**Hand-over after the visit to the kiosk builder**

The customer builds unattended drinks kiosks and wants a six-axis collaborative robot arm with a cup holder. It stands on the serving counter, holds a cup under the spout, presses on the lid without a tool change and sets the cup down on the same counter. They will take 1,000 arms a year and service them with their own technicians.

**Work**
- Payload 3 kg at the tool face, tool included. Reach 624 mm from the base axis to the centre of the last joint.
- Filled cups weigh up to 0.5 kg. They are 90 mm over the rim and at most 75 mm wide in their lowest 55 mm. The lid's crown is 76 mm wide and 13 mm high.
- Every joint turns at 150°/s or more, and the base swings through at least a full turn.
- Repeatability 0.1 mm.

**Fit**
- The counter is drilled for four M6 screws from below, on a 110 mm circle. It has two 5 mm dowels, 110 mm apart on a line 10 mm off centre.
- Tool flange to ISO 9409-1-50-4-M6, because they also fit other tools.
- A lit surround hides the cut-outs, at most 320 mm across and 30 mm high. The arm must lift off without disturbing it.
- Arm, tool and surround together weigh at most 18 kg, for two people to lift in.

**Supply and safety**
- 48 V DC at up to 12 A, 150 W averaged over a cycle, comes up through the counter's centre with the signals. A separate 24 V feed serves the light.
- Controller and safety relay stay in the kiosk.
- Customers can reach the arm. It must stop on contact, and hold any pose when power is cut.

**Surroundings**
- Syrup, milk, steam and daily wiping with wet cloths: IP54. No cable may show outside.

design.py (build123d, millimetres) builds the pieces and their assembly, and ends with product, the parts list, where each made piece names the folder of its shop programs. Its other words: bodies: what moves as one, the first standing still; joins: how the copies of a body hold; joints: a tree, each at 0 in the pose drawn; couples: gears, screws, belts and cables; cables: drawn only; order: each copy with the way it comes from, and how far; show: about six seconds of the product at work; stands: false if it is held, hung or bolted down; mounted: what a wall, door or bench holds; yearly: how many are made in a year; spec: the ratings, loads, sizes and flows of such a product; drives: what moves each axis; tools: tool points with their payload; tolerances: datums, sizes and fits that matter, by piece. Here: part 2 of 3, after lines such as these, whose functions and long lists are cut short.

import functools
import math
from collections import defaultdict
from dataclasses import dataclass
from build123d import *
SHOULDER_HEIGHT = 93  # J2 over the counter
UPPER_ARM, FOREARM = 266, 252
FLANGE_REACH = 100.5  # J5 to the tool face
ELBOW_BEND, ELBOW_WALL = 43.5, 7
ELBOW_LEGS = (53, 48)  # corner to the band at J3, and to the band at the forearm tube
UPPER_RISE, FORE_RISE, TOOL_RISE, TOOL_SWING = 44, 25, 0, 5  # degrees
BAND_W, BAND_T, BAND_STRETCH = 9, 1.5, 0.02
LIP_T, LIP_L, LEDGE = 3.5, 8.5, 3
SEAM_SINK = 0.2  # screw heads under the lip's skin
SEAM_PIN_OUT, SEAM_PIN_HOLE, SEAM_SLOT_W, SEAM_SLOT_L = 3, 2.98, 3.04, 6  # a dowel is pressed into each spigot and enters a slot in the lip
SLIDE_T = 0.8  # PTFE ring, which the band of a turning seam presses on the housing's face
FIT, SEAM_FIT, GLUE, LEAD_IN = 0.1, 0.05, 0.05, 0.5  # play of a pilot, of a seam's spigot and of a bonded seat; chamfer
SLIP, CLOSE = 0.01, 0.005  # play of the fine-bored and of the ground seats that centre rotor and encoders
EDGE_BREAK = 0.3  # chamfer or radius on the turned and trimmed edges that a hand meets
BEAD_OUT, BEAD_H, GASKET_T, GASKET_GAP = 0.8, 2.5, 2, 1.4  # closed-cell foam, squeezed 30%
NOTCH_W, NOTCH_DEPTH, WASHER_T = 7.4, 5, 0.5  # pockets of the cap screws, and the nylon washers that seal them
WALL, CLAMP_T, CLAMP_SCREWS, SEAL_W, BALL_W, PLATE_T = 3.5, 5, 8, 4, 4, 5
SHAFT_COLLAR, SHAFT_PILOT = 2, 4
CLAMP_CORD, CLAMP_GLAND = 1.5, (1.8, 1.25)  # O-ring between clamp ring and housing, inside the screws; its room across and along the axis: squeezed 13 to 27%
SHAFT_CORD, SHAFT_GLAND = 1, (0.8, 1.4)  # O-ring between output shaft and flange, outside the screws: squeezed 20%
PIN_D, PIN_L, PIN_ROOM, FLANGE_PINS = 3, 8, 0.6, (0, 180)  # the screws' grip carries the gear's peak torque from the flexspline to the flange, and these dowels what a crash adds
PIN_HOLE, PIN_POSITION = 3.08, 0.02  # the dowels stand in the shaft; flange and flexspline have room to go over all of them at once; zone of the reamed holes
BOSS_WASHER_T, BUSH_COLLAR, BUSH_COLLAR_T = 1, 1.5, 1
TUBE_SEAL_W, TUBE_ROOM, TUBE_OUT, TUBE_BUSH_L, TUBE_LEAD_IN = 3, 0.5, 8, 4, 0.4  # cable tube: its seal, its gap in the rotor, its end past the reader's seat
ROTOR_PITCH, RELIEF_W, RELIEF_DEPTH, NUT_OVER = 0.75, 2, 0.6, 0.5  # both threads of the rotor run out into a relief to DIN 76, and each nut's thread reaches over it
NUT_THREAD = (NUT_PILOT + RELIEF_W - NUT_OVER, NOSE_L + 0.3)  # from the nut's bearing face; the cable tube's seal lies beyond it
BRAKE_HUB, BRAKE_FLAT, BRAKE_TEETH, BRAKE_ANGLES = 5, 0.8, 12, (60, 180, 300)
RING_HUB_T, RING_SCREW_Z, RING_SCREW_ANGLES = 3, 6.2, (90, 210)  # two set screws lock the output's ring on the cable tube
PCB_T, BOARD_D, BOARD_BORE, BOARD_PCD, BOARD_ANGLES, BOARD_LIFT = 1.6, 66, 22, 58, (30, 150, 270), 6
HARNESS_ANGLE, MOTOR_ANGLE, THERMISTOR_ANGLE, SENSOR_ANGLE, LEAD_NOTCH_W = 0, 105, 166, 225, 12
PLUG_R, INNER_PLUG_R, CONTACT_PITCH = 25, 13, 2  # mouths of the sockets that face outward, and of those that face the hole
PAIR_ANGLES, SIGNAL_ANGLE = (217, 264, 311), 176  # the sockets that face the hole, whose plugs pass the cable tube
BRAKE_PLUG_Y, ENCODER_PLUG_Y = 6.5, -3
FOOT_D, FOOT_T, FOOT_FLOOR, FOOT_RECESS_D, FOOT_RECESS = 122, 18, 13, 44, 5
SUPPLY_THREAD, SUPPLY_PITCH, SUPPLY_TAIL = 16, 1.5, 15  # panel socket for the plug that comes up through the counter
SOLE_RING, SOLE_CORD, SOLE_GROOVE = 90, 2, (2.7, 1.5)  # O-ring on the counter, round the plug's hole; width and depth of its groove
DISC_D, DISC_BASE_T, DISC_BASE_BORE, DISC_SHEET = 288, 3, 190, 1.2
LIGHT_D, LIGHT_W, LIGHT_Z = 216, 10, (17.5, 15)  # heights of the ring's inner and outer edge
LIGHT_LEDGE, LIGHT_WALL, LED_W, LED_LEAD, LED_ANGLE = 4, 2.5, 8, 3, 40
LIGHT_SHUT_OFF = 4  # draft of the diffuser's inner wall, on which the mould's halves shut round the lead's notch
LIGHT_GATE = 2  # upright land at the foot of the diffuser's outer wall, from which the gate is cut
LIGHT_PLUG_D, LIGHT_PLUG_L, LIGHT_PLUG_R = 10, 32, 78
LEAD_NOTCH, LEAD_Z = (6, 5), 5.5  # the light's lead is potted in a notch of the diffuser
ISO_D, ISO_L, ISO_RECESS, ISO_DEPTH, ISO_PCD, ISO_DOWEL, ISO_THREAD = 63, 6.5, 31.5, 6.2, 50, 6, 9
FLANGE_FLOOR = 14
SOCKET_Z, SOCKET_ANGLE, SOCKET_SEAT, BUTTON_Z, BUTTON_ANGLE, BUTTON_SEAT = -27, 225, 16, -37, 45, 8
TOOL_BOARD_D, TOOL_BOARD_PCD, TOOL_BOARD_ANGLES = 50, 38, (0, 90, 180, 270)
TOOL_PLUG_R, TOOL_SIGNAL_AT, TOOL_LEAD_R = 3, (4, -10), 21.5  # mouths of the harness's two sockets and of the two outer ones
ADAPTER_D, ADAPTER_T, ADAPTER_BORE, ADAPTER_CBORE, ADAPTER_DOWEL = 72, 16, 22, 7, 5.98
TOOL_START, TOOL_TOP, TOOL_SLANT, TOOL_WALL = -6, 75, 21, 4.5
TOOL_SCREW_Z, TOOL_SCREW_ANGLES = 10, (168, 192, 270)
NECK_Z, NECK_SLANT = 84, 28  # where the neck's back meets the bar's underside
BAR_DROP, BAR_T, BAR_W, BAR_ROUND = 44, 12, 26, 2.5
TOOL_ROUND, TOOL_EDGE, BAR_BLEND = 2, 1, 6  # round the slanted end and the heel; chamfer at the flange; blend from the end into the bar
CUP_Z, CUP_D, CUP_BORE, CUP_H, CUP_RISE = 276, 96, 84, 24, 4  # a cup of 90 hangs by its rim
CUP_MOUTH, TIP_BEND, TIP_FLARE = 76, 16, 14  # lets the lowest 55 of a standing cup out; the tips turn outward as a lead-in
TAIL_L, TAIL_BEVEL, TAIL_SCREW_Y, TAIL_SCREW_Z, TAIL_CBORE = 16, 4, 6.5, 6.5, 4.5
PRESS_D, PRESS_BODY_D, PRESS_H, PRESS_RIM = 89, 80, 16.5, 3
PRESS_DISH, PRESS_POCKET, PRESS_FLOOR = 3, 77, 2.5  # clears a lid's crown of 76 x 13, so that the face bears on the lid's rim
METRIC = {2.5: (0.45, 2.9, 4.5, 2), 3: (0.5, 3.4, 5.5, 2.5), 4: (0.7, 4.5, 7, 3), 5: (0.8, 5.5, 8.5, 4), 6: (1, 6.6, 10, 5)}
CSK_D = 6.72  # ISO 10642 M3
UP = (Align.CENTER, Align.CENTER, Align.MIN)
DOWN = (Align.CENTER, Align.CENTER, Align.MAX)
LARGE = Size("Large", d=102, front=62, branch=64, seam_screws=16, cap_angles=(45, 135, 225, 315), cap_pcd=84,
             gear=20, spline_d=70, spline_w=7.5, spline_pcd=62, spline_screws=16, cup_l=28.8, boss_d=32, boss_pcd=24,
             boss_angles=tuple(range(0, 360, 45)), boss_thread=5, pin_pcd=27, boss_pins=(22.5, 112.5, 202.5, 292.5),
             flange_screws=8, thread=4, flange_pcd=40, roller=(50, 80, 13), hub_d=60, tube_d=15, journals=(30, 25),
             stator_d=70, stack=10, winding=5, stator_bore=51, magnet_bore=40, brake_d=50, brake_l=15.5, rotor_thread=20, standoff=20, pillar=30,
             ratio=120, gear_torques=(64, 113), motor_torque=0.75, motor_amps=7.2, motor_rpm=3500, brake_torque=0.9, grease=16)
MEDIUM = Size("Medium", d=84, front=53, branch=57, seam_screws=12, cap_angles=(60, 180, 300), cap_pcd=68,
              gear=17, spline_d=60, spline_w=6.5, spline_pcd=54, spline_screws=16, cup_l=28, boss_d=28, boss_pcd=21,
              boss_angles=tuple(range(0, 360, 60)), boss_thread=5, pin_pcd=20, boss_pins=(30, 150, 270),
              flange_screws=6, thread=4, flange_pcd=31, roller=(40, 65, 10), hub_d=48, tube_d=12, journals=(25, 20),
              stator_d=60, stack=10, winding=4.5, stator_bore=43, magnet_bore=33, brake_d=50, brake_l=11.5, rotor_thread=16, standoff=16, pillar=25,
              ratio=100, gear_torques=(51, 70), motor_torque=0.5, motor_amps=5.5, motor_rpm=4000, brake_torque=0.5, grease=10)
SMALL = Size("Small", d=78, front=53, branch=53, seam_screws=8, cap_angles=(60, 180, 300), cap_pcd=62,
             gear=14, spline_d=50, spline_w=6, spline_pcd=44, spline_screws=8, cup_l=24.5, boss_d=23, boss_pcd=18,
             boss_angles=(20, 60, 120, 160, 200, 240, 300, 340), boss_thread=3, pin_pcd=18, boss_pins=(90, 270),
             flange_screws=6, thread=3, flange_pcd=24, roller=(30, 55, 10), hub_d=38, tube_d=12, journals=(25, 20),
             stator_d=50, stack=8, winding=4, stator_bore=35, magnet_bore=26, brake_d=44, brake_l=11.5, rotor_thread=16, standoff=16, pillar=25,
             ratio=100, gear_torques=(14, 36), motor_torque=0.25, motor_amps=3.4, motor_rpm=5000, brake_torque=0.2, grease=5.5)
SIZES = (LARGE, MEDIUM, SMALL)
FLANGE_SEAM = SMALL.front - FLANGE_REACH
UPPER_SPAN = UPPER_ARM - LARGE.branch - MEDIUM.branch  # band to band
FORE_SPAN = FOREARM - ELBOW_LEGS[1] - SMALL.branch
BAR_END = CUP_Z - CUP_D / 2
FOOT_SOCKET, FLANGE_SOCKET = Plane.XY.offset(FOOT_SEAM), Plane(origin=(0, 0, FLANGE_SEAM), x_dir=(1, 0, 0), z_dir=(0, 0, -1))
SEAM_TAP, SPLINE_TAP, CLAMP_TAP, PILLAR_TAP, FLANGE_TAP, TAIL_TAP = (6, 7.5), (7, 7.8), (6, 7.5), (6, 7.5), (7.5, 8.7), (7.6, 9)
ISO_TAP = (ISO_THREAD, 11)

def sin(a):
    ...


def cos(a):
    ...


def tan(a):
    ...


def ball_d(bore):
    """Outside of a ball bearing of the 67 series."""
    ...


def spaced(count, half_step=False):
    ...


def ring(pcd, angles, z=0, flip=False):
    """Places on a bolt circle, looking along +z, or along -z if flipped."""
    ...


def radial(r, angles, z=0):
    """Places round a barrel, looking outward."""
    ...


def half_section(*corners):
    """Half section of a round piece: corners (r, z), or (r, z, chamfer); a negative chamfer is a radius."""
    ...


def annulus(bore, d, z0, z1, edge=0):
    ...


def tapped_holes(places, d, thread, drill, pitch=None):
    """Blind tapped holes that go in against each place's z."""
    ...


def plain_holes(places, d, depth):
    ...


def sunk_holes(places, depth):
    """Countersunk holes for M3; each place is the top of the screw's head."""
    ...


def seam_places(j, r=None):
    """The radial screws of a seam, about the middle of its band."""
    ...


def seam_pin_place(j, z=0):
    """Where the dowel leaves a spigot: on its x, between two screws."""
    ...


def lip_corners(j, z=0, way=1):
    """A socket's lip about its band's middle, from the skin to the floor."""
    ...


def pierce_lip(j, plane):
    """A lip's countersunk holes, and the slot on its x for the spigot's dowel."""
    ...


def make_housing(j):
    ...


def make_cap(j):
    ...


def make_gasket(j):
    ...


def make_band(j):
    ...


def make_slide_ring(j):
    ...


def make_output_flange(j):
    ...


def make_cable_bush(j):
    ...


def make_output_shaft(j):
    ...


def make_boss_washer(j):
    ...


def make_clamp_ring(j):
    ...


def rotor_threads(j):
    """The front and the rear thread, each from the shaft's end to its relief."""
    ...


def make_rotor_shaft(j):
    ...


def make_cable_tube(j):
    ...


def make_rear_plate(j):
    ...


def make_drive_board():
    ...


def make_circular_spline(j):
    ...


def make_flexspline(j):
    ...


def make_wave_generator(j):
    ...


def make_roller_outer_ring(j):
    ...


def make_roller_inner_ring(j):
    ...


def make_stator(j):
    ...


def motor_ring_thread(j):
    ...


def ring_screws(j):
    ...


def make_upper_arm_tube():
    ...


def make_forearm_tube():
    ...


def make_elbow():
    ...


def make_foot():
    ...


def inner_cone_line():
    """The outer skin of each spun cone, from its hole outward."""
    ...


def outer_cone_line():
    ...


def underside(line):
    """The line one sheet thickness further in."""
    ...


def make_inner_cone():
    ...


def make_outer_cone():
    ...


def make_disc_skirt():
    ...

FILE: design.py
def diffuser_corners():
    """The ring's section: its outside from the inner foot to the outer one, and the channel for the LEDs."""
    a, b, lean = (LIGHT_D - LIGHT_W) / 2, (LIGHT_D + LIGHT_W) / 2, 0.3
    (r0, z0), (r1, z1) = underside(inner_cone_line())[1:]
    ledge = lambda r: z0 + (z1 - z0) * (r - r0) / (r1 - r0)
    shelf, left, right = LIGHT_Z[1] - DISC_SHEET, a - LIGHT_LEDGE, b + LIGHT_LEDGE
    foot = left - (ledge(left) - DISC_BASE_T) * tan(LIGHT_SHUT_OFF)
    skin = [(foot, DISC_BASE_T), (left, ledge(left)), (a - 0.1, ledge(a - 0.1)), (a, LIGHT_Z[0] + 0.3), (b, LIGHT_Z[1] + 0.3), (b + 0.1, shelf), (right, shelf),
            (right + lean, DISC_BASE_T + LIGHT_GATE), (right + lean, DISC_BASE_T)]
    channel = [(right + lean - LIGHT_WALL, DISC_BASE_T), (right - LIGHT_WALL, shelf - 2, -1), (left + LIGHT_WALL, LIGHT_Z[0] - 3, -1), (foot + LIGHT_WALL, DISC_BASE_T)]
    return skin, channel


def lead_notch():
    """The way of the light's lead through the diffuser's inner wall."""
    with BuildPart() as notch:
        with BuildSketch(Plane.XY.offset(DISC_BASE_T)):
            with Locations(*ring(LIGHT_D - LIGHT_W - LIGHT_LEDGE, [LED_ANGLE])):
                Rectangle(2 * LIGHT_LEDGE, LEAD_NOTCH[0])
        extrude(amount=LEAD_NOTCH[1], taper=3)
    return notch.part


def make_diffuser():
    skin, channel = diffuser_corners()
    with BuildPart() as diffuser:
        revolve(half_section(*skin, *channel), Axis.Z)
        add(lead_notch(), mode=Mode.SUBTRACT)
    return diffuser.part


def make_lead_seal():
    skin, channel = diffuser_corners()
    with BuildPart() as seal:  # the sealant that fills the notch round the lead
        revolve(half_section(*skin, *channel), Axis.Z)
        add(lead_notch(), mode=Mode.INTERSECT)
        plain_holes(radial(LIGHT_D / 2, [LED_ANGLE], LEAD_Z), LED_LEAD, 2 * LIGHT_W)
    return seal.part


def make_rim_seal():
    knee, rim = underside(outer_cone_line())[-2:]
    with BuildPart() as seal:  # the bead of sealant in which the outer cone's rim is bedded
        revolve(half_section((knee[0], DISC_BASE_T), (rim[0], DISC_BASE_T), rim, knee), Axis.Z)
    return seal.part


def make_disc_base():
    with BuildPart() as base:
        revolve(annulus(DISC_BASE_BORE, DISC_D, 0, DISC_BASE_T), Axis.Z)
    return base.part


def make_led_ring():
    with BuildPart() as leds:
        revolve(annulus(LIGHT_D - LED_W, LIGHT_D + LED_W, 0, PCB_T), Axis.Z)
        with Locations(*ring(LIGHT_D, spaced(36, True), PCB_T)):
            Box(3.5, 2.8, 0.8, align=UP)
    return leds.part


# ---- Tool end
def make_tool_flange():
    j, root = SMALL, FLANGE_SEAM + BAND_W / 2
    with BuildPart() as flange:
        revolve(half_section((0, -ISO_DEPTH), (ISO_RECESS / 2, -ISO_DEPTH), (ISO_RECESS / 2, 0, 1), (ISO_D / 2, 0, 1), (ISO_D / 2, -ISO_L), (j.r, -ISO_L, 0.8), (j.r, root),
                        *lip_corners(j, FLANGE_SEAM, -1), (j.socket_r - LEDGE, root), (j.socket_r - LEDGE, -FLANGE_FLOOR), (0, -FLANGE_FLOOR)), Axis.Z)
        pierce_lip(j, FLANGE_SOCKET)
        tapped_holes(ring(ISO_PCD, spaced(4, True)), 6, *ISO_TAP)
        plain_holes(ring(ISO_PCD, [0]), ISO_DOWEL, ISO_DEPTH)
        tapped_holes(ring(TOOL_BOARD_PCD, TOOL_BOARD_ANGLES, -FLANGE_FLOOR, flip=True), 3, *PILLAR_TAP)
        for seat, thread, angle, z in ((SOCKET_SEAT, 12, SOCKET_ANGLE, SOCKET_Z), (BUTTON_SEAT, 6, BUTTON_ANGLE, BUTTON_Z)):
            plain_holes(radial(j.r, [angle], z), seat, 1)
            plain_holes(radial(j.r, [angle], z), thread, 10)  # tapped
    return flange.part


def make_tool_board():
    with BuildPart() as board:
        Cylinder(TOOL_BOARD_D / 2, PCB_T, align=UP)
        plain_holes(ring(TOOL_BOARD_PCD, TOOL_BOARD_ANGLES, PCB_T), 3.2, PCB_T)
    return board.part


def make_tool_adapter():
    pilot, r = (ISO_RECESS - FIT) / 2, (ADAPTER_D - FIT) / 2
    with BuildPart() as adapter:  # mates with ISO 9409-1-50-4-M6
        revolve(half_section((ADAPTER_BORE / 2, -5), (pilot, -5, LEAD_IN), (pilot, 0), (r, 0), (r, ADAPTER_T, 1), (ADAPTER_BORE / 2, ADAPTER_T)), Axis.Z)
        plain_holes(ring(ISO_PCD, spaced(4, True), ADAPTER_T), METRIC[6][1], ADAPTER_T)
        plain_holes(ring(ISO_PCD, spaced(4, True), ADAPTER_T), 11, ADAPTER_CBORE)
        plain_holes(ring(ISO_PCD, [0], ADAPTER_T), ADAPTER_DOWEL, ADAPTER_T)
        tapped_holes(radial(r, TOOL_SCREW_ANGLES, TOOL_SCREW_Z), 3, *SEAM_TAP)
    return adapter.part


TOOL_END = Plane(origin=(SMALL.r, 0, TOOL_TOP), x_dir=(0, 1, 0), z_dir=(sin(TOOL_SLANT), 0, cos(TOOL_SLANT)))
NECK_BACK = Plane(origin=(-BAR_DROP - BAR_T, 0, NECK_Z), x_dir=(0, 1, 0), z_dir=(sin(NECK_SLANT), 0, cos(NECK_SLANT)))


@functools.cache
def tool_arm_outside(start=TOOL_START):
    """Barrel, neck and bar of the cup holder as one solid."""
    r, under, half = SMALL.r, -BAR_DROP - BAR_T, BAR_W / 2
    with BuildPart() as neck:
        with BuildSketch():
            Polygon((-r * cos(55), r * sin(55) - 0.2), (under, half), (under, -half), (-r * cos(55), 0.2 - r * sin(55)), align=None)
        extrude(amount=2 * TOOL_TOP)
        fillet(neck.edges().filter_by(Axis.Z).group_by(Axis.X)[0], BAR_ROUND)
        split(bisect_by=NECK_BACK, keep=Keep.TOP)
        fillet(neck.faces().filter_by(NECK_BACK)[0].edges().sort_by(Axis.X)[:-1], TOOL_ROUND)
    sunk, toe, root = NECK_Z + 10, BAR_BLEND - BAR_DROP, TOOL_TOP + (r + BAR_DROP) * tan(TOOL_SLANT) - 0.2
    with BuildPart() as bar:
        with BuildSketch(Plane.XZ) as side:
            Polygon((under, sunk), (toe, sunk), (toe, root - BAR_BLEND * tan(TOOL_SLANT)), (-BAR_DROP, root), (-BAR_DROP, BAR_END), (under, BAR_END), align=None)
            fillet(side.vertices().sort_by_distance((-BAR_DROP, root, 0))[0], BAR_BLEND)
        extrude(amount=half - 0.5, both=True)
        fillet(bar.faces().filter_by(Plane.XZ).edges().filter_by_position(Axis.Z, root - BAR_BLEND * tan(TOOL_SLANT), BAR_END - 1), BAR_ROUND)
    with BuildPart() as arm:
        with Locations((0, 0, start)):
            Cylinder(r, 2 * TOOL_TOP, align=UP)
        add(neck.part)
        split(bisect_by=TOOL_END, keep=Keep.BOTTOM)
        fillet(arm.faces().filter_by(TOOL_END).sort_by(Axis.Z)[-1].edges(), TOOL_ROUND)
        add(bar.part)
    return arm.part


def tool_arm_inside(start):
    with BuildPart() as room:
        with Locations((0, 0, start)):
            Cylinder(SMALL.r - TOOL_WALL, 2 * TOOL_TOP, align=UP)
        split(bisect_by=TOOL_END.offset(-TOOL_WALL), keep=Keep.BOTTOM)
        fillet(room.edges().filter_by(GeomType.ELLIPSE), 3)
    return room.part


TAIL_SCREWS = [Pos(-BAR_DROP - BAR_T, y, BAR_END - TAIL_SCREW_Z) * Rot(0, -90, 0) for y in (-TAIL_SCREW_Y, TAIL_SCREW_Y)]


def make_tool_arm():
    with BuildPart() as arm:
        add(tool_arm_outside())
        chamfer(arm.edges().sort_by(Axis.Z)[0], TOOL_EDGE)
        add(tool_arm_inside(TOOL_START), mode=Mode.SUBTRACT)
        revolve(half_section((0, TOOL_START), (ADAPTER_D / 2 + LEAD_IN, TOOL_START), (ADAPTER_D / 2, TOOL_START + LEAD_IN), (ADAPTER_D / 2, ADAPTER_T), (0, ADAPTER_T)), Axis.Z, mode=Mode.SUBTRACT)
        sunk_holes(radial(SMALL.r - SEAM_SINK, TOOL_SCREW_ANGLES, TOOL_SCREW_Z), 4)
        tapped_holes(TAIL_SCREWS, 4, *TAIL_TAP)
    return arm.part


def cup_ring_outline():
    """Seen from above; x points away from the arm, and the cup's axis is at the origin."""
    mid, wall = (CUP_D + CUP_BORE) / 4, (CUP_D - CUP_BORE) / 2
    turn = math.degrees(math.asin(((CUP_MOUTH + wall) / 2 + TIP_BEND) / (mid + TIP_BEND)))
    with BuildSketch() as outline:
        with BuildLine():
            arc = CenterArc((0, 0), mid, turn, 360 - 2 * turn)
            JernArc(arc @ 0, -(arc % 0), TIP_BEND, 90 - turn + TIP_FLARE)
            JernArc(arc @ 1, arc % 1, TIP_BEND, turn - 90 - TIP_FLARE)
            offset(amount=wall / 2)
        make_face()
        with Locations((-CUP_D / 2 - TAIL_L, 0)):
            Rectangle(TAIL_L + 3, BAR_W - 1, align=(Align.MIN, Align.CENTER))
        fillet(outline.vertices().group_by(Axis.X)[1], 8)
        fillet(outline.vertices().group_by(Axis.X)[0], BAR_ROUND)
    return outline.sketch


def make_cup_ring():
    end = -CUP_D / 2 - TAIL_L
    with BuildPart() as holder:  # z = 0 is its top
        extrude(cup_ring_outline(), amount=-CUP_H)
        with Locations((-CUP_D / 2, 0, 0)):  # seat of the bar
            Box(2 * TAIL_L, CUP_D, CUP_RISE + BAR_T, align=(Align.MAX, Align.CENTER, Align.MAX), mode=Mode.SUBTRACT)
        with BuildSketch(Plane.XZ):
            Polygon((end, -CUP_H), (end + TAIL_BEVEL, -CUP_H), (end, TAIL_BEVEL - CUP_H), align=None)
        extrude(amount=BAR_W, both=True, mode=Mode.SUBTRACT)
        screws = [Pos(-CUP_D / 2 - TAIL_SCREW_Z, y, -CUP_H) * Rot(180, 0, 0) for y in (-TAIL_SCREW_Y, TAIL_SCREW_Y)]
        plain_holes(screws, METRIC[4][1], CUP_H)
        plain_holes(screws, 8, TAIL_CBORE)
    return holder.part


def make_lid_press():
    r, dish = PRESS_BODY_D / 2, PRESS_H - PRESS_DISH
    with BuildPart() as press:  # stands on three spacers in the cap's pockets; the skirt covers the cap's edge
        revolve(half_section((0, 0), (r - 3.5, 0), (r - 1, -2.5), (r, -2.5, EDGE_BREAK), (r, PRESS_H - PRESS_RIM - 4), (PRESS_D / 2, PRESS_H - PRESS_RIM), (PRESS_D / 2, PRESS_H, 0.8),
                        (PRESS_POCKET / 2 + PRESS_DISH, PRESS_H), (PRESS_POCKET / 2, dish), (PRESS_POCKET / 2, PRESS_FLOOR), (0, PRESS_FLOOR)), Axis.Z)
        sunk_holes(ring(SMALL.cap_pcd, SMALL.cap_angles, PRESS_FLOOR), PRESS_FLOOR + 0.5)
    return press.part


# ---- Standard parts
def make_cap_screw(d, length):
    pitch, _, head, key = METRIC[d]
    with BuildPart() as screw:
        revolve(half_section((0, -length), (d / 2, -length, 0.6 * pitch), (d / 2, 0), (head / 2, 0), (head / 2, d, d / 10), (0, d)), Axis.Z)
        with BuildSketch(Plane.XY.offset(d)):
            RegularPolygon(key / 2, 6, major_radius=False)
        extrude(amount=-0.55 * d, mode=Mode.SUBTRACT)
    return screw.part


def make_sunk_screw(length):
    with BuildPart() as screw:
        revolve(half_section((0, -length), (1.5, -length, 0.3), (1.5, 1.5 - CSK_D / 2), (CSK_D / 2, 0), (0, 0)), Axis.Z)
        with BuildSketch():
            RegularPolygon(1, 6, major_radius=False)
        extrude(amount=-1.3, mode=Mode.SUBTRACT)
    return screw.part


def make_set_screw(d, length):
    with BuildPart() as screw:
        revolve(half_section((0, -length), (d / 2, -length, d / 4), (d / 2, 0, d / 10), (0, 0)), Axis.Z)
        with BuildSketch():
            RegularPolygon(0.225 * d, 6, major_radius=False)
        extrude(amount=-0.4 * d, mode=Mode.SUBTRACT)
    return screw.part


def make_standoff(length, stud):
    with BuildPart() as standoff:
        with BuildSketch():
            RegularPolygon(2.75, 6, major_radius=False, rotation=30)
        extrude(amount=length)
        Cylinder(1.5, stud, align=DOWN)
        plain_holes([Pos(0, 0, length)], 3, min(length - 0.7, 8))
    return standoff.part


def make_dowel(d, length):
    with BuildPart() as dowel:
        revolve(half_section((0, 0), (d / 2, 0, d / 12), (d / 2, length, d / 12), (0, length)), Axis.Z)
    return dowel.part


def make_o_ring(bore, cord):
    with BuildPart() as o_ring:
        Torus((bore + cord) / 2, cord / 2)
    return o_ring.part


def make_sleeve(d, length):
    with BuildPart() as sleeve:  # washer or spacer for M3
        revolve(annulus(3.2, d, 0, length), Axis.Z)
    return sleeve.part


def make_supply_socket():
    r = SUPPLY_THREAD / 2
    with BuildPart() as socket:  # shell, insert and the seal under its collar are one solid
        revolve(half_section((0, -SUPPLY_TAIL), (r, -SUPPLY_TAIL, 0.8), (r, 0), (10, 0), (10, 4, 0.4), (6, 4), (6, -5), (4.2, -5), (4.2, 3.5), (0, 3.5)), Axis.Z)
        plain_holes(ring(5, spaced(2), 3.5), 1.5, 8)
        plain_holes(ring(6, (65, 115, 245, 295), 3.5), 0.8, 8)
        with Locations((0, 0, 4)):
            with PolarLocations(10, 2):  # flats for the spanner
                Box(2, 12, 3, align=DOWN, mode=Mode.SUBTRACT)
    return socket.part


def make_tool_socket():
    with BuildPart() as socket:  # shell, insert and the seal under its collar are one solid
        with BuildSketch():
            RegularPolygon(6.8, 6, major_radius=False)
        extrude(amount=3.5)
        revolve(half_section((0, -8), (6, -8, 0.5), (6, 3.5), (7, 3.5), (7, 11.5, 0.6), (5.5, 11.5), (5.5, 5), (4, 5), (4, 10.5), (0, 10.5)), Axis.Z)
        plain_holes(ring(5.5, spaced(7), 10.5) + [Pos(0, 0, 10.5)], 0.8, 4)
    return socket.part


def make_light_plug():
    r = LIGHT_PLUG_D / 2
    with BuildPart() as plug:
        revolve(half_section((0, 0), (2.2, 0), (r, 10), (r, LIGHT_PLUG_L - 6, 0.5), (4, LIGHT_PLUG_L - 6), (4, LIGHT_PLUG_L, 0.5), (2.8, LIGHT_PLUG_L), (2.8, LIGHT_PLUG_L - 7), (0, LIGHT_PLUG_L - 7)), Axis.Z)
    return plug.part


def make_button():
    with BuildPart() as button:  # body, plunger and the seal under its collar are one solid
        revolve(half_section((0, -8), (3, -8, 0.4), (3, 0), (3.8, 0), (3.8, 1.4, 0.3), (2.5, 1.4), (2.5, 2.6, -0.8), (0, 2.6)), Axis.Z)
    return button.part


# ---- Where the joints stand
X, Y, Z = Vector(1, 0, 0), Vector(0, 1, 0), Vector(0, 0, 1)


def rising(angle):
    return X * cos(angle) + Z * sin(angle)


def frame(origin, z, x):
    return Location(Plane(origin=origin, x_dir=x, z_dir=z))


def point(place, x=0, y=0, z=0):
    return [round(v, 3) for v in (place * Pos(x, y, z)).position]


def heading(place, x=0, y=0, z=1):
    return [round(v, 5) for v in ((place * Pos(x, y, z)).position - place.position).normalized()]


UPPER_WAY, FORE_WAY, WRIST_WAY = rising(180 - UPPER_RISE), rising(FORE_RISE), rising(90 + TOOL_RISE)
TOOL_WAY = rising(TOOL_RISE) * cos(TOOL_SWING) + Y * sin(TOOL_SWING)
WRIST_STEP = SMALL.front + SMALL.branch
P1 = Z * SHOULDER_HEIGHT
P2 = P1 + Y * (LARGE.branch + LARGE.front)
P3 = P2 + UPPER_WAY * UPPER_ARM
CORNER = P3 - Y * (MEDIUM.front + ELBOW_LEGS[0])
P4 = CORNER + FORE_WAY * FOREARM
P5 = P4 + Y * WRIST_STEP
P6 = P5 - WRIST_WAY * WRIST_STEP
ELBOW = frame(CORNER, FORE_WAY.cross(Y), FORE_WAY)
UPPER_TUBE = frame(P2 + UPPER_WAY * LARGE.branch, UPPER_WAY, Y)
FORE_TUBE = frame(CORNER + FORE_WAY * ELBOW_LEGS[1], FORE_WAY, -Y)
TOOL = frame(P6 + TOOL_WAY * FLANGE_REACH, TOOL_WAY, WRIST_WAY)
CUP_RING = TOOL * frame((CUP_RISE - BAR_DROP, 0, CUP_Z), X, Z)
TOOL_BOARD = TOOL * Pos(0, 0, -FLANGE_FLOOR - BOARD_LIFT) * Rot(180, 0, 0)
SUPPLY = Pos(0, 0, FOOT_RECESS) * Rot(180, 0, 0)
LIGHT_PLUG = Rot(0, 0, LED_ANGLE + 15) * Pos(LIGHT_PLUG_R, 0, LIGHT_PLUG_D / 2) * Rot(-90, 0, 0)
TOOL_SOCKET, BUTTON = TOOL * radial(SMALL.r - 1, [SOCKET_ANGLE], SOCKET_Z)[0], TOOL * radial(SMALL.r - 1, [BUTTON_ANGLE], BUTTON_Z)[0]

LINKS = ("base", "shoulder", "upper arm", "forearm", "wrist 1", "wrist 2", "tool")
# size, middle, axis toward the cap, branch, and the direction of the output's dowel
AXES = ((LARGE, P1, Z, Y, X), (LARGE, P2, Y, UPPER_WAY, Z), (MEDIUM, P3, Y, -UPPER_WAY, FORE_WAY),
        (SMALL, P4, -Y, -FORE_WAY, WRIST_WAY), (SMALL, P5, WRIST_WAY, -Y, -TOOL_WAY), (SMALL, P6, -TOOL_WAY, WRIST_WAY, WRIST_WAY))
CASES = [frame(middle, axis, branch) for _, middle, axis, branch, _ in AXES]
OUTPUTS = [frame(middle, axis, clock) for _, middle, axis, _, clock in AXES]
# J1 and J2 carry their housing on the moving link, the others on the link before
CASE_LINKS = [LINKS[k + (k < 2)] for k in range(6)]
OUTPUT_LINKS = [LINKS[k + (k >= 2)] for k in range(6)]
# Each way from the upright, stretched arm. J2 has all of it only on a pedestal: on the counter, the controller keeps it within 100 of upright.
TRAVEL = (360, 360, 165, 360, 360, 360)
POSE = (0, UPPER_RISE - 90, 180 - UPPER_RISE - FORE_RISE, TOOL_RISE + 90 - FORE_RISE, TOOL_SWING, 0)

PLACES, BODIES = defaultdict(list), {link: [] for link in LINKS}
JOINS, JOINTS, COUPLES, DRIVES, ORDER, CAPS = [], [], [], [], [], []


def put(piece, link, *places):
    """Books copies of a piece on a link, and gives their names."""
    names = [f"{piece}-{len(PLACES[piece]) + k + 1}" for k in range(len(places))]
    PLACES[piece] += places
    BODIES.setdefault(link, []).extend(names)
    return names


def step(names, way, travel):
    return {"put": names, "from": way, "travel": travel}


def join(a, b, how):
    JOINS.append([a[0], b[0], how])


def screwed(piece, link, at, places, travel=30):
    """The step that puts a set of parallel screws, pins or washers in."""
    return step(put(piece, link, *[at * p for p in places]), heading(at * places[0]), travel)


def seam_pin(j, link, at, z, spigot):
    """The step that presses the dowel into a spigot."""
    pin = screwed("Seam pin", link, at, [seam_pin_place(j, z) * Pos(0, 0, SEAM_PIN_OUT - PIN_L)], 10)
    join(pin["put"], spigot, "press")
    return pin

def build_joint(k):
    """Books joint k with all that is in it, and gives the steps that build it on the bench."""
    j, at, out = AXES[k][0], CASES[k], OUTPUTS[k]
    case, output, rotor, name = CASE_LINKS[k], OUTPUT_LINKS[k], f"J{k + 1} rotor", f"J{k + 1}"
    rear, front = heading(at), heading(at, z=-1)
    fit = lambda piece, link, z=0: put(f"{j.name} {piece}", link, (out if link == output else at) * Pos(0, 0, z))
    bearing = lambda bore, z, link: (put(f"Bearing {bore} outer ring", case, at * Pos(0, 0, z)), put(f"Bearing {bore} inner ring", link, at * Pos(0, 0, z)))

    housing, shaft, plate = fit("housing", case), fit("rotor shaft", rotor), fit("rear plate", case)
    stator, windings, magnets = fit("stator", case, j.stack_z), fit("windings", case, j.stack_z), fit("magnet ring", rotor, j.stack_z)
    front_ball, rear_ball, tube_ball = bearing(j.journals[0], j.ball_z, rotor), bearing(j.journals[1], j.rear_ball_z, rotor), bearing(j.tube_d, j.tube_ball_z, output)
    rotor_seal = put(f"Rotor seal {j.journals[0]}", case, at * Pos(0, 0, j.seal_z + SEAL_W) * Rot(180, 0, 0))
    nose = at * Pos(0, 0, j.spline_z) * Rot(180, 0, 0)
    nut, tube_seal = put(f"Generator nut {j.tube_d}", rotor, nose), put(f"Tube seal {j.tube_d}", rotor, nose * Pos(0, 0, NUT_THREAD[1]))
    clamp_o_ring, shaft_o_ring = fit("clamp O-ring", case, j.gland_z - CLAMP_GLAND[1] / 2), fit("shaft O-ring", output, j.roller_z - SHAFT_GLAND[1] / 2)
    brake, hub, disc = fit("brake", case, j.brake_z), fit("brake hub", rotor, j.brake_z), fit("brake disc", rotor, j.brake_z)
    motor_ring, reader, output_ring = fit("motor encoder ring", rotor), fit("encoder reader", case, j.reader_z), put(f"{j.name} output encoder ring", output, at)
    spline, wave, cup = fit("circular spline", case), fit("wave generator", rotor), fit("flexspline", output)
    output_shaft, flange, tube = fit("output shaft", output), fit("output flange", output), fit("cable tube", output)
    rollers = fit("roller bearing outer ring", case, j.roller_z) + fit("roller bearing inner ring", output, j.roller_z)
    clamp, seal, bush = fit("clamp ring", case), fit("output seal", case, j.face), fit("cable bush", output)
    washer, tube_bush = fit("boss washer", output, j.cup_z + j.boss_t), put(f"Tube bush {j.tube_d}", output, out * Pos(0, 0, j.tube_z[1]))
    # The rear bearing is clamped on both rings and takes the wave generator's thrust; the front one floats in the housing.
    for a, b in ((front_ball[1], shaft), (rear_ball[1], shaft), (tube_ball[0], reader), (rotor_seal, housing), (tube_seal, nut), (seal, clamp), (tube, output_shaft), (tube_bush, tube)):
        join(a, b, "press")
    for a, b in ((stator, housing), (magnets, shaft)):
        join(a, b, "glue")

    JOINTS.append({"name": name, "type": "hinge", "on": LINKS[k], "moves": LINKS[k + 1], "at": point(at, z=-j.front), "axis": rear, "range": [-TRAVEL[k] - POSE[k], TRAVEL[k] - POSE[k]]})
    JOINTS.append({"name": rotor, "type": "hinge", "on": case, "moves": rotor, "at": point(at, z=j.stack_z), "axis": rear})
    COUPLES.append({"follows": rotor, "drive": name, "ratio": j.ratio if k < 2 else -j.ratio, "between": wave + cup, "unit": True})
    # rated is what motor and gear both bear for good; the gear's life is rated at a lower torque (52, 31 and 10 N m at 2000 rpm)
    DRIVES.append({"joint": name, "by": stator + magnets, "rated": j.rated, "peak": j.gear_torques[1], "speed": j.speed, "brake": True})

    cap, gasket = fit("cap", case), put(f"{j.name} cap gasket", case, at * Location(j.rim.offset(GASKET_GAP - GASKET_T)))
    join(gasket, cap, "glue")
    CAPS.extend([{"group": f"{name} cap", "steps": [{"put": cap}, step(gasket, front, 10)]}, step([f"@{name} cap"], rear, 40)])
    on_cap = lambda piece, z, travel: screwed(piece, case, at, ring(j.cap_pcd, j.cap_angles, z), travel)
    pocket, press = j.top - NOTCH_DEPTH + WASHER_T, j.top + 2 * WASHER_T
    CAPS.append(on_cap("Cap washer", pocket - WASHER_T, 10))
    if k < 5:
        CAPS.append(on_cap("Screw M3x8", pocket, 15))
    else:
        CAPS.extend([on_cap("Press spacer", pocket, 10), on_cap("Cap washer", press - WASHER_T, 10), step(put("Lid press", case, at * Pos(0, 0, press)), rear, 10),
                     on_cap("Sunk screw M3x16", press + PRESS_FLOOR, 35)])

    boss_screw, flange_screw = ("Screw M3x8", "Screw M3x16") if j.thread == 3 else ("Screw M5x10", "Screw M4x16")
    return [
        {"put": housing}, step(stator + windings, rear, 70),
        {"group": f"{name} rotor", "steps": [
            {"put": shaft}, step(magnets, rear, 45), step(front_ball[0] + front_ball[1], front, 15), step(plate, rear, 30), step(rear_ball[0] + rear_ball[1], rear, 30),
            step(hub, rear, 25), step(brake + disc, rear, 25), screwed(f"Screw M2.5x{j.brake_l + 4.5:g}", case, at, ring(j.brake_pcd, BRAKE_ANGLES, j.brake_z + j.brake_l), 25),
            step(motor_ring, rear, 20)]},
        step([f"@{name} rotor"], rear, 80), screwed(f"Cap pillar {j.pillar}", case, at, ring(j.cap_pcd, j.cap_angles, j.brake_z), 45),
        # A pin spanner in the motor's encoder ring holds the rotor while the generator's nut is tightened.
        step(rotor_seal, front, 60), step(wave, front, 55), {"group": f"{name} nut", "steps": [{"put": nut}, step(tube_seal, front, 10)]}, step([f"@{name} nut"], front, 55),
        # A stepped plug in both bores centres the flexspline on the output shaft while its screws are tightened.
        # The circular spline is meshed with the round flexspline on the bench. With the brake fed, the rotor is turned while both go over the wave generator.
        {"group": f"{name} output", "steps": [
            {"put": output_shaft}, screwed("Drive pin", output, out, ring(j.pin_pcd, j.boss_pins, j.cup_z - j.boss_pin_depth + PIN_ROOM), 10),
            screwed("Drive pin", output, out, ring(j.flange_pcd, FLANGE_PINS, j.shaft_z + PIN_L / 2, flip=True), 10), step(cup, rear, 10), step(washer, rear, 30),
            screwed(boss_screw, output, out, ring(j.boss_pcd, j.boss_angles, j.cup_z + j.boss_t + BOSS_WASHER_T), 40), step(tube, rear, 55), step(spline, rear, 80)]},
        step([f"@{name} output"], front, 125), screwed("Screw M3x12", case, at, ring(j.spline_pcd, spaced(j.spline_screws), j.spline_z, flip=True), 60), step(rollers, front, 25),
        step(clamp_o_ring, front, 15), {"group": f"{name} clamp", "steps": [{"put": clamp}, step(seal, front, 10)]}, step([f"@{name} clamp"], front, 15),
        screwed("Sunk screw M3x10", case, at, ring(j.clamp_pcd, spaced(CLAMP_SCREWS, True), j.face, flip=True), 15),
        step(shaft_o_ring, front, 10), step(fit("slide ring", output, j.face - SLIDE_T), front, 15),
        {"group": f"{name} flange", "steps": [{"put": flange}, step(bush, rear, 15), seam_pin(j, output, out, -j.front, flange)]}, step([f"@{name} flange"], front, 15),
        screwed(flange_screw, output, out, ring(j.flange_pcd, spaced(j.flange_screws, True), -j.front - BAND_W / 2, flip=True), 20),
        screwed(f"Board pillar {j.standoff}", case, at, ring(BOARD_PCD, BOARD_ANGLES, j.brake_z), 40),
        {"group": f"{name} reader", "steps": [{"put": reader}, step(tube_ball[0] + tube_ball[1], rear, 10)]}, step([f"@{name} reader"], rear, 20),
        screwed("Board spacer", case, at, ring(BOARD_PCD, BOARD_ANGLES, j.reader_z + PCB_T), 20),
        step(output_ring, rear, 20), *[screwed("Set screw M2x3", output, at, [p], 5) for p in ring_screws(j)], step(tube_bush, rear, 10),
        step(put("Drive board", case, at * Pos(0, 0, j.board_z)), rear, 15), screwed("Screw M3x5", case, at, ring(BOARD_PCD, BOARD_ANGLES, j.board_z + PCB_T), 15)]


def close_seam(j, link, at):
    """The steps that drive the radial screws of a seam and stretch the band over them."""
    # The band is a closed ring, which waits on the barrel beside the seam until the screws are in
    return [*[screwed("Sunk screw M3x8", link, at, [p], 10) for p in seam_places(j)], {"put": put(f"{j.name} band", link, at), "in_place": "opened"}]


def unit_steps(name, steps, way, travel=30):
    """Builds a unit on the bench and brings it to its place."""
    return [{"group": name, "steps": steps}, step([f"@{name}"], list(way), travel)]


def mount_joint(k, way):
    return unit_steps(f"J{k + 1}", build_joint(k), way)


def mount_tube(piece, link, at, span, root, tip):
    tube = put(piece, link, at)
    return unit_steps(piece.lower(), [{"put": tube}, seam_pin(root, link, at, 0, tube), seam_pin(tip, link, at, span, tube)], heading(at), 20)


def output_seam(k):
    return close_seam(AXES[k][0], OUTPUT_LINKS[k], OUTPUTS[k] * Pos(0, 0, -AXES[k][0].front))


def branch_seam(k):
    return close_seam(AXES[k][0], CASE_LINKS[k], CASES[k] * Location(AXES[k][0].socket))


def build_base():
    here, up = Location(), list(Z)
    ORDER.extend([{"put": put("Foot", "base", here)}, screwed("Supply socket", "base", SUPPLY, [here], 25),
                  step(put("Sole O-ring", "base", Pos(0, 0, SOLE_CORD / 2)), list(-Z), 10), step(put("Light plug", "base", LIGHT_PLUG), up, 40)])
    base, diffuser, seal, bead, inner, skirt, outer = (put(piece, "base", here) for piece in ("Disc base", "Diffuser", "Lead seal", "Rim seal", "Inner cone", "Disc skirt", "Outer cone"))
    leds = put("LED ring", "base", Pos(0, 0, DISC_BASE_T))
    # Unbroken beads of elastic adhesive, which lets the acrylic grow against the aluminium; its layer of 0.5 is left out
    for a, b in ((leds, base), (diffuser, base), (seal, diffuser), (inner, diffuser), (skirt, inner), (outer, diffuser), (bead, base), (outer, bead)):
        join(a, b, "glue")
    ORDER.extend(unit_steps("disc", [{"put": base}, step(leds, up, 25), step(diffuser, up, 25), {"put": seal + bead, "in_place": "poured"}, step(outer, up, 25),
                                     *unit_steps("cone", [{"put": inner}, step(skirt, list(-Z), 25)], up)], up, 40))


def build_tool():
    ahead, back, here = heading(TOOL), heading(TOOL, z=-1), Location()
    ORDER.append({"group": "flange", "steps": [
        {"put": put("Tool flange", "tool", TOOL)},
        screwed("Board spacer", "tool", TOOL, ring(TOOL_BOARD_PCD, TOOL_BOARD_ANGLES, -FLANGE_FLOOR, flip=True), 50), step(put("Tool board", "tool", TOOL_BOARD), back, 40),
        screwed("Screw M3x5", "tool", TOOL_BOARD, ring(TOOL_BOARD_PCD, TOOL_BOARD_ANGLES, PCB_T), 40),
        screwed("Tool socket", "tool", TOOL_SOCKET, [here], 15), screwed("Teach button", "tool", BUTTON, [here], 15)]})
    ORDER.append(step(["@flange"], ahead, 20))
    ORDER.extend(output_seam(5))
    adapter, dowel = put("Tool adapter", "tool", TOOL), put("Dowel", "tool", TOOL * Pos(ISO_PCD / 2, 0, -5.5))
    join(dowel, adapter, "press")
    ORDER.extend([{"group": "adapter", "steps": [{"put": adapter}, step(dowel, back, 20)]}, step(["@adapter"], ahead, 15),
                  screwed("Screw M6x16", "tool", TOOL, ring(ISO_PCD, spaced(4, True), ADAPTER_T - ADAPTER_CBORE)),
                  step(put("Tool arm", "tool", TOOL), ahead, 30)])
    ORDER.extend(screwed("Sunk screw M3x8", "tool", TOOL, [p], 10) for p in radial(SMALL.r - SEAM_SINK, TOOL_SCREW_ANGLES, TOOL_SCREW_Z))
    ORDER.extend([step(put("Cup ring", "tool", CUP_RING), heading(TOOL, -1, 0, 0), 30),
                  screwed("Screw M4x10", "tool", TOOL, [p * Pos(0, 0, CUP_H - CUP_RISE - BAR_T - TAIL_CBORE) for p in TAIL_SCREWS], 20)])


def build_arm():
    """Shoulder, forearm and wrist are screwed together on the bench, where a straight driver reaches all round their seams."""
    build_base()
    first = build_joint(0)
    second = build_joint(1) + mount_tube("Upper arm tube", "upper arm", UPPER_TUBE, UPPER_SPAN, LARGE, MEDIUM) + branch_seam(1)
    ORDER.extend(unit_steps("shoulder", first + unit_steps("J2", second, Y) + output_seam(1), Z) + output_seam(0))
    ORDER.extend(mount_joint(2, UPPER_WAY) + branch_seam(2))
    forearm = [{"put": put("Elbow", "forearm", ELBOW)}, *mount_tube("Forearm tube", "forearm", FORE_TUBE, FORE_SPAN, MEDIUM, SMALL), *close_seam(MEDIUM, "forearm", FORE_TUBE)]
    ORDER.extend(unit_steps("forearm", forearm, -Y, 20) + output_seam(2))
    ORDER.extend(mount_joint(3, FORE_WAY) + branch_seam(3))
    ORDER.extend(unit_steps("wrist", build_joint(4) + mount_joint(5, -WRIST_WAY) + output_seam(4), Y) + output_seam(3))
    build_tool()
    ORDER.extend(CAPS)


build_arm()


# ---- Wiring
WIRE_D, SIGNAL_D, WIRE_LIFT, BUNDLE_R = 1.4, 2, 1.2, 1.75  # wires of AWG 20 lie round the signal cable


@dataclass(frozen=True)
class Wire:
    """One wire of the harness, or its signal cable."""

    d: float
    finish: str
    angle: float  # of its socket round the board's hole
    inner_y: float = 0  # its contact in that socket
    outer_y: float = 0  # and in the one at the board's rim
    y: float = 0  # its place in the bundle
    n: float = 0


def power_wire(pair, side):
    """side: -1 for 48 V, 1 for its return."""
    slot = PAIR_ANGLES[1] + 120 * (pair - 1) - 30 * side
    return Wire(WIRE_D, "red silicone" if side < 0 else "black silicone", PAIR_ANGLES[pair], side * CONTACT_PITCH / 2, (pair - 1 + 1.5 * side) * CONTACT_PITCH, BUNDLE_R * sin(slot), BUNDLE_R * cos(slot))


SIGNAL = Wire(SIGNAL_D, "green plastic", SIGNAL_ANGLE)
WIRES = [power_wire(pair, side) for pair in range(3) for side in (-1, 1)] + [SIGNAL]


def way(link, at, *stations, y=0, n=0):
    """Cable points from stations (x, z, toward x, toward z) in the plane of a frame; y and n set them off, across that plane and in it."""
    return [[link, point(at, x - n * dz, y, z + n * dx), heading(at, dx, 0, dz)] for x, z, dx, dz in stations]


def reverse(points):
    return [[link, at, [-v for v in toward]] for link, at, toward in points[::-1]]


def wire_z(j, under=False):
    return j.board_z - WIRE_LIFT if under else j.board_z + PCB_T + WIRE_LIFT


def down_tube(k, w):
    """From a socket at the board's hole through the cable tube, where the wires twist as the joint turns."""
    j, z = AXES[k][0], wire_z(AXES[k][0])
    return (way(CASE_LINKS[k], CASES[k] * Rot(0, 0, w.angle + 180), (-INNER_PLUG_R, z, 1, 0), (-6, z, 1, 0), y=w.inner_y)
            + way(CASE_LINKS[k], CASES[k], (0, z - 6, 0, -1), y=w.y, n=w.n) + way(OUTPUT_LINKS[k], OUTPUTS[k], (0, -j.front, 0, -1), y=w.y, n=w.n))


def out_of_branch(k, w):
    """From a socket at the board's rim past the rear plate to the mouth of the branch."""
    j, z, room = AXES[k][0], wire_z(AXES[k][0], w is SIGNAL), BUNDLE_R + 1
    x = j.sleeve_r + room
    near = min(x, j.room_r - room)
    return (way(CASE_LINKS[k], CASES[k], (PLUG_R, z, 1, 0), (PLUG_R + 1, z, 1, 0), y=w.outer_y)
            + way(CASE_LINKS[k], CASES[k], (near, z - 8, 0, -1), (near, j.brake_z + 4, 0, -1), (x, j.plate_z - 4, 0, -1), (x, 8, 0, -1), (x + 8, 0, 1, 0), y=w.y, n=w.n))


def to_tool_board(w):
    z, (x, y) = PCB_T + WIRE_LIFT, TOOL_SIGNAL_AT
    plug = way("tool", TOOL_BOARD * Rot(0, 0, 90), (y, z, -1, 0), y=-x) if w is SIGNAL else way("tool", TOOL_BOARD, (-TOOL_PLUG_R, z, -1, 0), y=w.outer_y)
    return way("tool", TOOL_BOARD, (5, z + 10, 0, -1), y=w.y, n=w.n) + plug


def harness(w):
    """The seven sections of one wire, from the supply socket to the tool board."""
    foot = way("base", Location(), (0, FOOT_RECESS + SUPPLY_TAIL, 0, 1), y=w.y, n=w.n)
    corner = way("forearm", ELBOW * Rot(-90, 0, 0), (0, ELBOW_BEND, 0, -1), (ELBOW_BEND, 0, 1, 0), y=w.y, n=w.n)
    return [foot + reverse(down_tube(0, w)), out_of_branch(0, w) + reverse(down_tube(1, w)), out_of_branch(1, w) + reverse(out_of_branch(2, w)),
            down_tube(2, w) + corner + reverse(out_of_branch(3, w)), down_tube(3, w) + reverse(out_of_branch(4, w)),
            down_tube(4, w) + reverse(out_of_branch(5, w)), down_tube(5, w) + to_tool_board(w)]


def joint_leads(k):
    """Two leads for each phase, the pairs of the winding's thermistor and of the brake, and the encoder's flat cable; their sockets lie under the board."""
    j, link, z = AXES[k][0], CASE_LINKS[k], wire_z(AXES[k][0], True)
    motor, sensor, r = CASES[k] * Rot(0, 0, MOTOR_ANGLE), CASES[k] * Rot(0, 0, SENSOR_ANGLE), PLUG_R + 6
    plug = [(r, z - 6, 0, 1), (PLUG_R, z, -1, 0)]
    start, low = j.stator_d / 2 - 3.5, j.reader_z + PCB_T / 2
    leads = [{"d": WIRE_D, "finish": f"{colour} silicone",
              "through": way(link, motor, (start, j.plate_z - 1, (r - start) / 14, 1), y=(i - 2.5) * WIRE_D) + way(link, motor, (r, j.brake_z + 10, 0, 1), *plug, y=(i - 2.5) * CONTACT_PITCH)}
             for i, colour in enumerate(("yellow", "yellow", "blue", "blue", "brown", "brown"))]
    past_pillar = [p for a in (MOTOR_ANGLE + 25, BOARD_ANGLES[1]) for p in way(link, CASES[k] * Rot(0, 0, a + 90), (0, j.brake_z + 9, 1, 0), y=-BOARD_PCD / 2 - 4.5)]
    leads.append({"d": 0.8, "finish": "grey plastic",
                  "through": way(link, motor, (start, j.plate_z - 1, 0.3, 1), y=3.3 * WIRE_D) + past_pillar + way(link, CASES[k] * Rot(0, 0, THERMISTOR_ANGLE), *plug)})
    leads.append({"d": 1.2, "finish": "red silicone", "through": way(link, sensor, (math.sqrt(j.brake_d**2 / 4 - BRAKE_PLUG_Y**2), j.brake_z + 8, 1, 0), (r, j.brake_z + 14, 0, 1), *plug, y=BRAKE_PLUG_Y)})
    leads.append({"d": 0.8, "finish": "white plastic", "through": way(link, sensor, (20.8, low, 1, 0), (PLUG_R, low, 1, 0), (PLUG_R + (z - low) / 2, (z + low) / 2, 0, 1), plug[1], y=ENCODER_PLUG_Y)})
    return leads


# Each section has 15 of slack for the twist, and a bead of silicone holds it beside each plug; both are left out
# Each section is a finished, tested lead. Its four small plugs, 7 x 2 at most, go through the tube's bore of 9 one after another.
CABLES = [{"d": w.d, "finish": w.finish, "through": run} for w in WIRES for run in harness(w)]
CABLES += [lead for k in range(6) for lead in joint_leads(k)]
CABLES += [{"d": 2, "finish": "grey plastic", "through": way("tool", TOOL * Rot(0, 0, SOCKET_ANGLE), (SMALL.r - 9, SOCKET_Z, -1, 0), (TOOL_LEAD_R, -FLANGE_FLOOR - BOARD_LIFT - 4, -1, 0))},
           {"d": 1.2, "finish": "grey plastic", "through": way("tool", TOOL * Rot(0, 0, BUTTON_ANGLE), (SMALL.r - 9, BUTTON_Z, -1, 0), (TOOL_LEAD_R + 4.5, -30, 0, 1), (TOOL_LEAD_R, -FLANGE_FLOOR - BOARD_LIFT - 4, -1, 0))},
           {"d": LED_LEAD, "finish": "black rubber", "through": way("base", Rot(0, 0, LED_ANGLE), *[(d / 2, LEAD_Z, -1, 0) for d in (LIGHT_D - LED_W, DISC_BASE_BORE)])
            + way("base", LIGHT_PLUG, (0, 0, 0, 1))}]


# ---- List of pieces
WHITE, CAP_GREY, SILVER, RUBBER = "#e4e4e0 paint", "#85868a paint", "aluminium", "#3c3f42 rubber"
BAR, CAST = "aluminium 6061-T6", "aluminium A356"  # the castings are aged to T6 before they are machined, which their steps leave out


def made(name, material, finish, **more):
    return {name: {"folder": name.lower().replace(" ", "_"), "material": material, "finish": finish, **more}}


def unit(name, material, finish, grams, **more):
    return {"bought": name, "material": material, "finish": finish, "grams": grams, **more}


def thread(male, d, pitch, z0, z1):
    return {"male": male, "d": d, "pitch": pitch, "from": [0, 0, z0], "to": [0, 0, z1]}


def o_ring(bore, cord):
    return {"bought": f"ORING {bore}x{cord}", "material": "rubber NBR", "finish": "black rubber"}


def standoff(length, stud):
    return unit(f"male-female hexagon standoff M3 x {length} + {stud}, 5.5 across flats", "stainless steel 303", "steel", round(0.18 * length + 0.05 * stud, 1),
                threads=[thread(True, 3, 0.5, 0, -stud), thread(False, 3, 0.5, length, length - min(length - 0.7, 8))])


def joint_pieces(j, grams):
    n = j.name
    gear = f"strain wave reducer, high-torque cup component set {j.gear}, {j.ratio} to 1, {j.gear_torques[0]} N m mean, {j.gear_torques[1]} N m peak, hollow wave generator, with {j.grease} g of NSF H1 gear grease"
    roller = "crossed roller bearing {} x {} x {}, split outer ring".format(*j.roller)
    motor = f"frameless torque motor {j.stator_d} x {j.stack}, bore {j.magnet_bore}, {j.motor_torque} N m, {j.motor_amps} A, {j.motor_rpm} rpm, 48 V, with a 10k thermistor in the winding"
    brake = f"spring-applied brake {j.brake_torque} N m, 48 V 5 W, slim, floating disc on a splined hub, bore {j.brake_seat}, {j.brake_d} x {j.brake_l}"
    encoder = f"dual magnetic encoder, two rings {j.ring_d} and reader, absolute 17 and 19 bit, with a turn counter that is stored at power-down, 3.3 V"
    parts = {"circular spline": (gear, "ductile iron", "grey steel"), "flexspline": (gear, "alloy steel", "bright steel"), "wave generator": (gear, "bearing steel", "bright steel"),
             "roller bearing outer ring": (roller, "bearing steel", "ground steel"), "roller bearing inner ring": (roller, "bearing steel", "ground steel"),
             "stator": (motor, "laminated silicon steel", "steel"), "windings": (motor, "copper, potted", "copper"), "magnet ring": (motor, "steel ring with neodymium magnets", "nickel"),
             "brake": (brake, "mild steel S235", "zinc steel"), "brake hub": (brake, "steel", "steel"), "brake disc": (brake, "steel disc with linings", "black")}
    set_screws = [{"male": False, "d": 2, "pitch": 0.4, "from": point(p), "to": point(p, z=-RING_HUB_T)} for p in ring_screws(j)]
    return {**made(f"{n} housing", CAST, WHITE), **made(f"{n} cap", "PC-ABS", CAP_GREY), **made(f"{n} cap gasket", "foam", RUBBER), **made(f"{n} band", "rubber EPDM", RUBBER),
            **made(f"{n} slide ring", "PTFE", "white plastic"), **made(f"{n} output flange", BAR, SILVER), **made(f"{n} clamp ring", "steel C45", "zinc steel"), **made(f"{n} rear plate", BAR, SILVER),
            **made(f"{n} cable tube", "steel C45", "ground steel"), **made(f"{n} output shaft", "alloy steel 42CrMo4", "blackened steel"), **made(f"{n} boss washer", "spring steel", "steel"),
            **made(f"{n} rotor shaft", "alloy steel 42CrMo4", "steel", threads=[thread(True, j.rotor_thread, ROTOR_PITCH, *span) for span in rotor_threads(j)]),
            **made(f"Generator nut {j.tube_d}", "free-cutting steel 11SMnPb30", "blackened steel", threads=[thread(False, j.rotor_thread, ROTOR_PITCH, *NUT_THREAD)]),
            f"{n} clamp O-ring": o_ring(j.roller[1], CLAMP_CORD), f"{n} shaft O-ring": o_ring(j.roller[0], SHAFT_CORD),
            **{f"{n} {part}": unit(*what, g) for (part, what), g in zip(parts.items(), grams)},
            f"{n} motor encoder ring": unit(encoder, "steel with a magnetic track", "black", round(0.015 * j.ring_d**2), threads=[thread(False, j.rotor_thread, ROTOR_PITCH, *motor_ring_thread(j))]),
            f"{n} output encoder ring": unit(encoder, "steel with a magnetic track", "black", round(0.012 * j.ring_d**2), threads=set_screws),
            f"{n} encoder reader": unit(encoder, "aluminium circuit board with a hub", "green", 6),
            f"{n} cable bush": unit(f"flanged cable bush for a hole of {j.tube_d}, nylon", "PA6", "black plastic", 0.6),
            f"{n} output seal": unit(f"rotary shaft seal {j.hub_d} x {j.hub_d + 10} x {SEAL_W}, type VC, nbr", "rubber NBR", "black rubber", 5)}


PIECES = {
    **joint_pieces(LARGE, (130, 56, 84, 165, 105, 89, 103, 72, 150, 5, 11)), **joint_pieces(MEDIUM, (75, 36, 52, 94, 66, 72, 72, 48, 110, 4, 11)), **joint_pieces(SMALL, (46, 20, 28, 71, 49, 40, 43, 22, 78, 4, 7)),
    **made("Drive board", "FR4", "green"), **made("Tool board", "FR4", "green"), **made("Foot", BAR, "dark grey anodised aluminium"),
    **made("Upper arm tube", BAR, WHITE), **made("Forearm tube", BAR, WHITE), **made("Elbow", CAST, WHITE),
    **made("Tool flange", BAR, SILVER), **made("Tool adapter", BAR, SILVER), **made("Tool arm", CAST, "#cfd0cc paint"), **made("Cup ring", BAR, SILVER), **made("Lid press", BAR, SILVER),
    **made("Disc base", "aluminium 5052-H32", SILVER), **made("Inner cone", "aluminium 3003-H14", SILVER), **made("Outer cone", "aluminium 3003-H14", SILVER), **made("Diffuser", "acrylic", "#ffffff plastic"),
    **made("Disc skirt", "rubber EPDM", "black rubber"), "Sole O-ring": o_ring(SOLE_RING, SOLE_CORD),
    **{name: unit(f"bead of elastic adhesive sealant, MS polymer, food grade, {grams} g", "rubber", "white rubber", grams) for name, grams in (("Lead seal", 0.1), ("Rim seal", 3.5))},
    **{f"Bearing {d} {part} ring": unit(f"ball bearing {number}-2RS, {d} x {ball_d(d)} x {BALL_W}", "bearing steel", "ground steel", round(d / 7.5, 1))
       for d, number in ((12, 6701), (15, 6702), (20, 6704), (25, 6705), (30, 6706)) for part in ("outer", "inner")},
    **{f"Rotor seal {j.journals[0]}": unit(f"rotary shaft seal {j.journals[0]} x {j.rotor_seal_d} x {SEAL_W}, type G, nbr", "rubber NBR", "black rubber", 2.5) for j in SIZES},
    **{f"Tube seal {j.tube_d}": unit(f"rotary shaft seal {j.tube_d} x {j.tube_seal_d} x {TUBE_SEAL_W}, type G, nbr", "rubber NBR", "black rubber", round(j.tube_d / 20, 1)) for j in SIZES},
    **{f"Tube bush {j.tube_d}": unit(f"flanged cable bush for a hole of {j.tube_d - 2}, nylon", "PA6", "black plastic", 0.1) for j in SIZES},
    **{f"Cap pillar {j.pillar}": standoff(j.pillar, 10) for j in SIZES}, **{f"Board pillar {j.standoff}": standoff(j.standoff, 4) for j in SIZES}, "Board spacer": standoff(BOARD_LIFT, 5),
    # Screws, standoffs and the rotors' nuts go in with medium threadlocker, which also seals the generator's nut; the caps' screws have a nylon patch, since it cracks PC-ABS.
    # The screws of flexspline and output flange are of class 12.9 and clamp degreased faces. Flexspline: M5 10.8 N m, M3 2.4 N m. Flange, on aluminium: M4 3.8 N m, M3 1.8 N m.
    # The clamp ring's screws get 0.9 N m, crosswise.
    **{name: {"bought": "ISO4762 " + name.split()[1]} for name in PLACES if name.startswith("Screw")},
    **{name: {"bought": "ISO10642 " + name.split()[2]} for name in PLACES if name.startswith("Sunk screw")},
    "Set screw M2x3": {"bought": "ISO4026 M2x3"}, "Dowel": {"bought": "ISO2338 6x16"}, "Seam pin": {"bought": f"ISO2338 {PIN_D}x{PIN_L}"}, "Cap washer": {"bought": "NYLON M3"},
    "Drive pin": unit(f"hardened dowel pin {PIN_D} m6 x {PIN_L}, steel, ISO 8734", "hardened steel, 60 HRC", "ground steel", 0.44),
    "Press spacer": unit(f"aluminium round spacer M3 x {NOTCH_DEPTH}, plain, outside 6", "aluminium", "aluminium", 0.27),
    "Supply socket": unit("hybrid circular connector, 2 power pins of 16 A and 4 signal pins, 63 V, panel, front mount, potted leads", "brass", "nickel", 21,
                          threads=[thread(True, SUPPLY_THREAD, SUPPLY_PITCH, 0, -SUPPLY_TAIL)]),
    "Tool socket": unit("circular connector M12 A, 8 pins, panel, fixing thread M12 x 1, potted leads, 30 V, 2 A", "brass", "nickel", 14, threads=[thread(True, 12, 1, 0, -8)]),
    "Teach button": unit("sealed push button M6, 24 V, 0.1 A", "brass", "black", 2, threads=[thread(True, 6, 0.75, 0, -8)]),
    "Light plug": unit("sealed circular plug M8, 3 pins, IP67, 24 V, moulded on the lead of the LED ring", "PUR, brass", "black plastic", 5),
    "LED ring": unit("LED ring 220, white, 24 V 5 W, with lead", "aluminium circuit board", "white", 25),
}


def pin_tolerances(j):
    """The dowel holes of output shaft and flange, each placed from the face that bears on the roller bearing and from the pilot."""
    pilot, seat = j.roller[0] / 2, j.roller_z - SHAFT_PILOT
    holes = lambda d, pcd, angles, z: [{"at": point(p), "d": d, "size": "H7", "position": PIN_POSITION} for p in ring(pcd, angles, z)]
    return {f"{j.name} output shaft": {"datums": [[(pilot + j.collar_d / 2) / 2, 0, j.cup_z - SHAFT_COLLAR], [pilot - SLIP / 2, 0, j.roller_z]],
                                       "features": holes(PIN_D, j.flange_pcd, FLANGE_PINS, j.shaft_z + 2) + holes(PIN_D, j.pin_pcd, j.boss_pins, j.cup_z - 2)},
            f"{j.name} output flange": {"datums": [[(pilot + j.hub_d / 2) / 2, 0, j.roller_z], [pilot, 0, seat + 1]], "features": holes(PIN_HOLE, j.flange_pcd, FLANGE_PINS, seat - 2)}}


def copies(name, piece):
    return [place * piece for place in PLACES[name]]


if __name__ == "__main__":
    assembly = Compound(children=[
        *copies("Foot", make_foot()),  # Foot
        *copies("Disc base", make_disc_base()),  # Disc base
        *copies("Inner cone", make_inner_cone()),  # Inner cone
        *copies("Outer cone", make_outer_cone()),  # Outer cone
        *copies("Diffuser", make_diffuser()),  # Diffuser
        *copies("Disc skirt", make_disc_skirt()),  # Disc skirt
        *copies("Lead seal", make_lead_seal()),  # Lead seal
        *copies("Rim seal", make_rim_seal()),  # Rim seal
        *copies("Sole O-ring", make_o_ring(SOLE_RING, SOLE_CORD)),  # Sole O-ring
        *copies("LED ring", make_led_ring()),  # LED ring
        *copies("Light plug", make_light_plug()),  # Light plug
        *copies("Upper arm tube", make_upper_arm_tube()),  # Upper arm tube
        *copies("Elbow", make_elbow()),  # Elbow
        *copies("Forearm tube", make_forearm_tube()),  # Forearm tube
        *copies("Tool flange", make_tool_flange()),  # Tool flange
        *copies("Tool board", make_tool_board()),  # Tool board
        *copies("Tool adapter", make_tool_adapter()),  # Tool adapter
        *copies("Tool arm", make_tool_arm()),  # Tool arm
        *copies("Cup ring", make_cup_ring()),  # Cup ring
        *copies("Lid press", make_lid_press()),  # Lid press
        *copies("Drive board", make_drive_board()),  # Drive board
        *copies("Large housing", make_housing(LARGE)),  # Large housing
        *copies("Large cap", make_cap(LARGE)),  # Large cap
        *copies("Large cap gasket", make_gasket(LARGE)),  # Large cap gasket
        *copies("Large band", make_band(LARGE)),  # Large band
        *copies("Large slide ring", make_slide_ring(LARGE)),  # Large slide ring
        *copies("Large output flange", make_output_flange(LARGE)),  # Large output flange
        *copies("Large output shaft", make_output_shaft(LARGE)),  # Large output shaft
        *copies("Large boss washer", make_boss_washer(LARGE)),  # Large boss washer
        *copies("Large clamp ring", make_clamp_ring(LARGE)),  # Large clamp ring
        *copies("Large rotor shaft", make_rotor_shaft(LARGE)),  # Large rotor shaft
        *copies("Large cable tube", make_cable_tube(LARGE)),  # Large cable tube
        *copies("Large cable bush", make_cable_bush(LARGE)),  # Large cable bush
        *copies("Large rear plate", make_rear_plate(LARGE)),  # Large rear plate
        *copies("Large circular spline", make_circular_spline(LARGE)),  # Large circular spline
        *copies("Large flexspline", make_flexspline(LARGE)),  # Large flexspline
        *copies("Large wave generator", make_wave_generator(LARGE)),  # Large wave generator
        *copies("Large roller bearing outer ring", make_roller_outer_ring(LARGE)),  # Large roller bearing outer ring

        *copies("Large roller bearing inner ring", make_roller_inner_ring(LARGE)),  # Large roller bearing inner ring
        *copies("Large stator", make_stator(LARGE)),  # Large stator
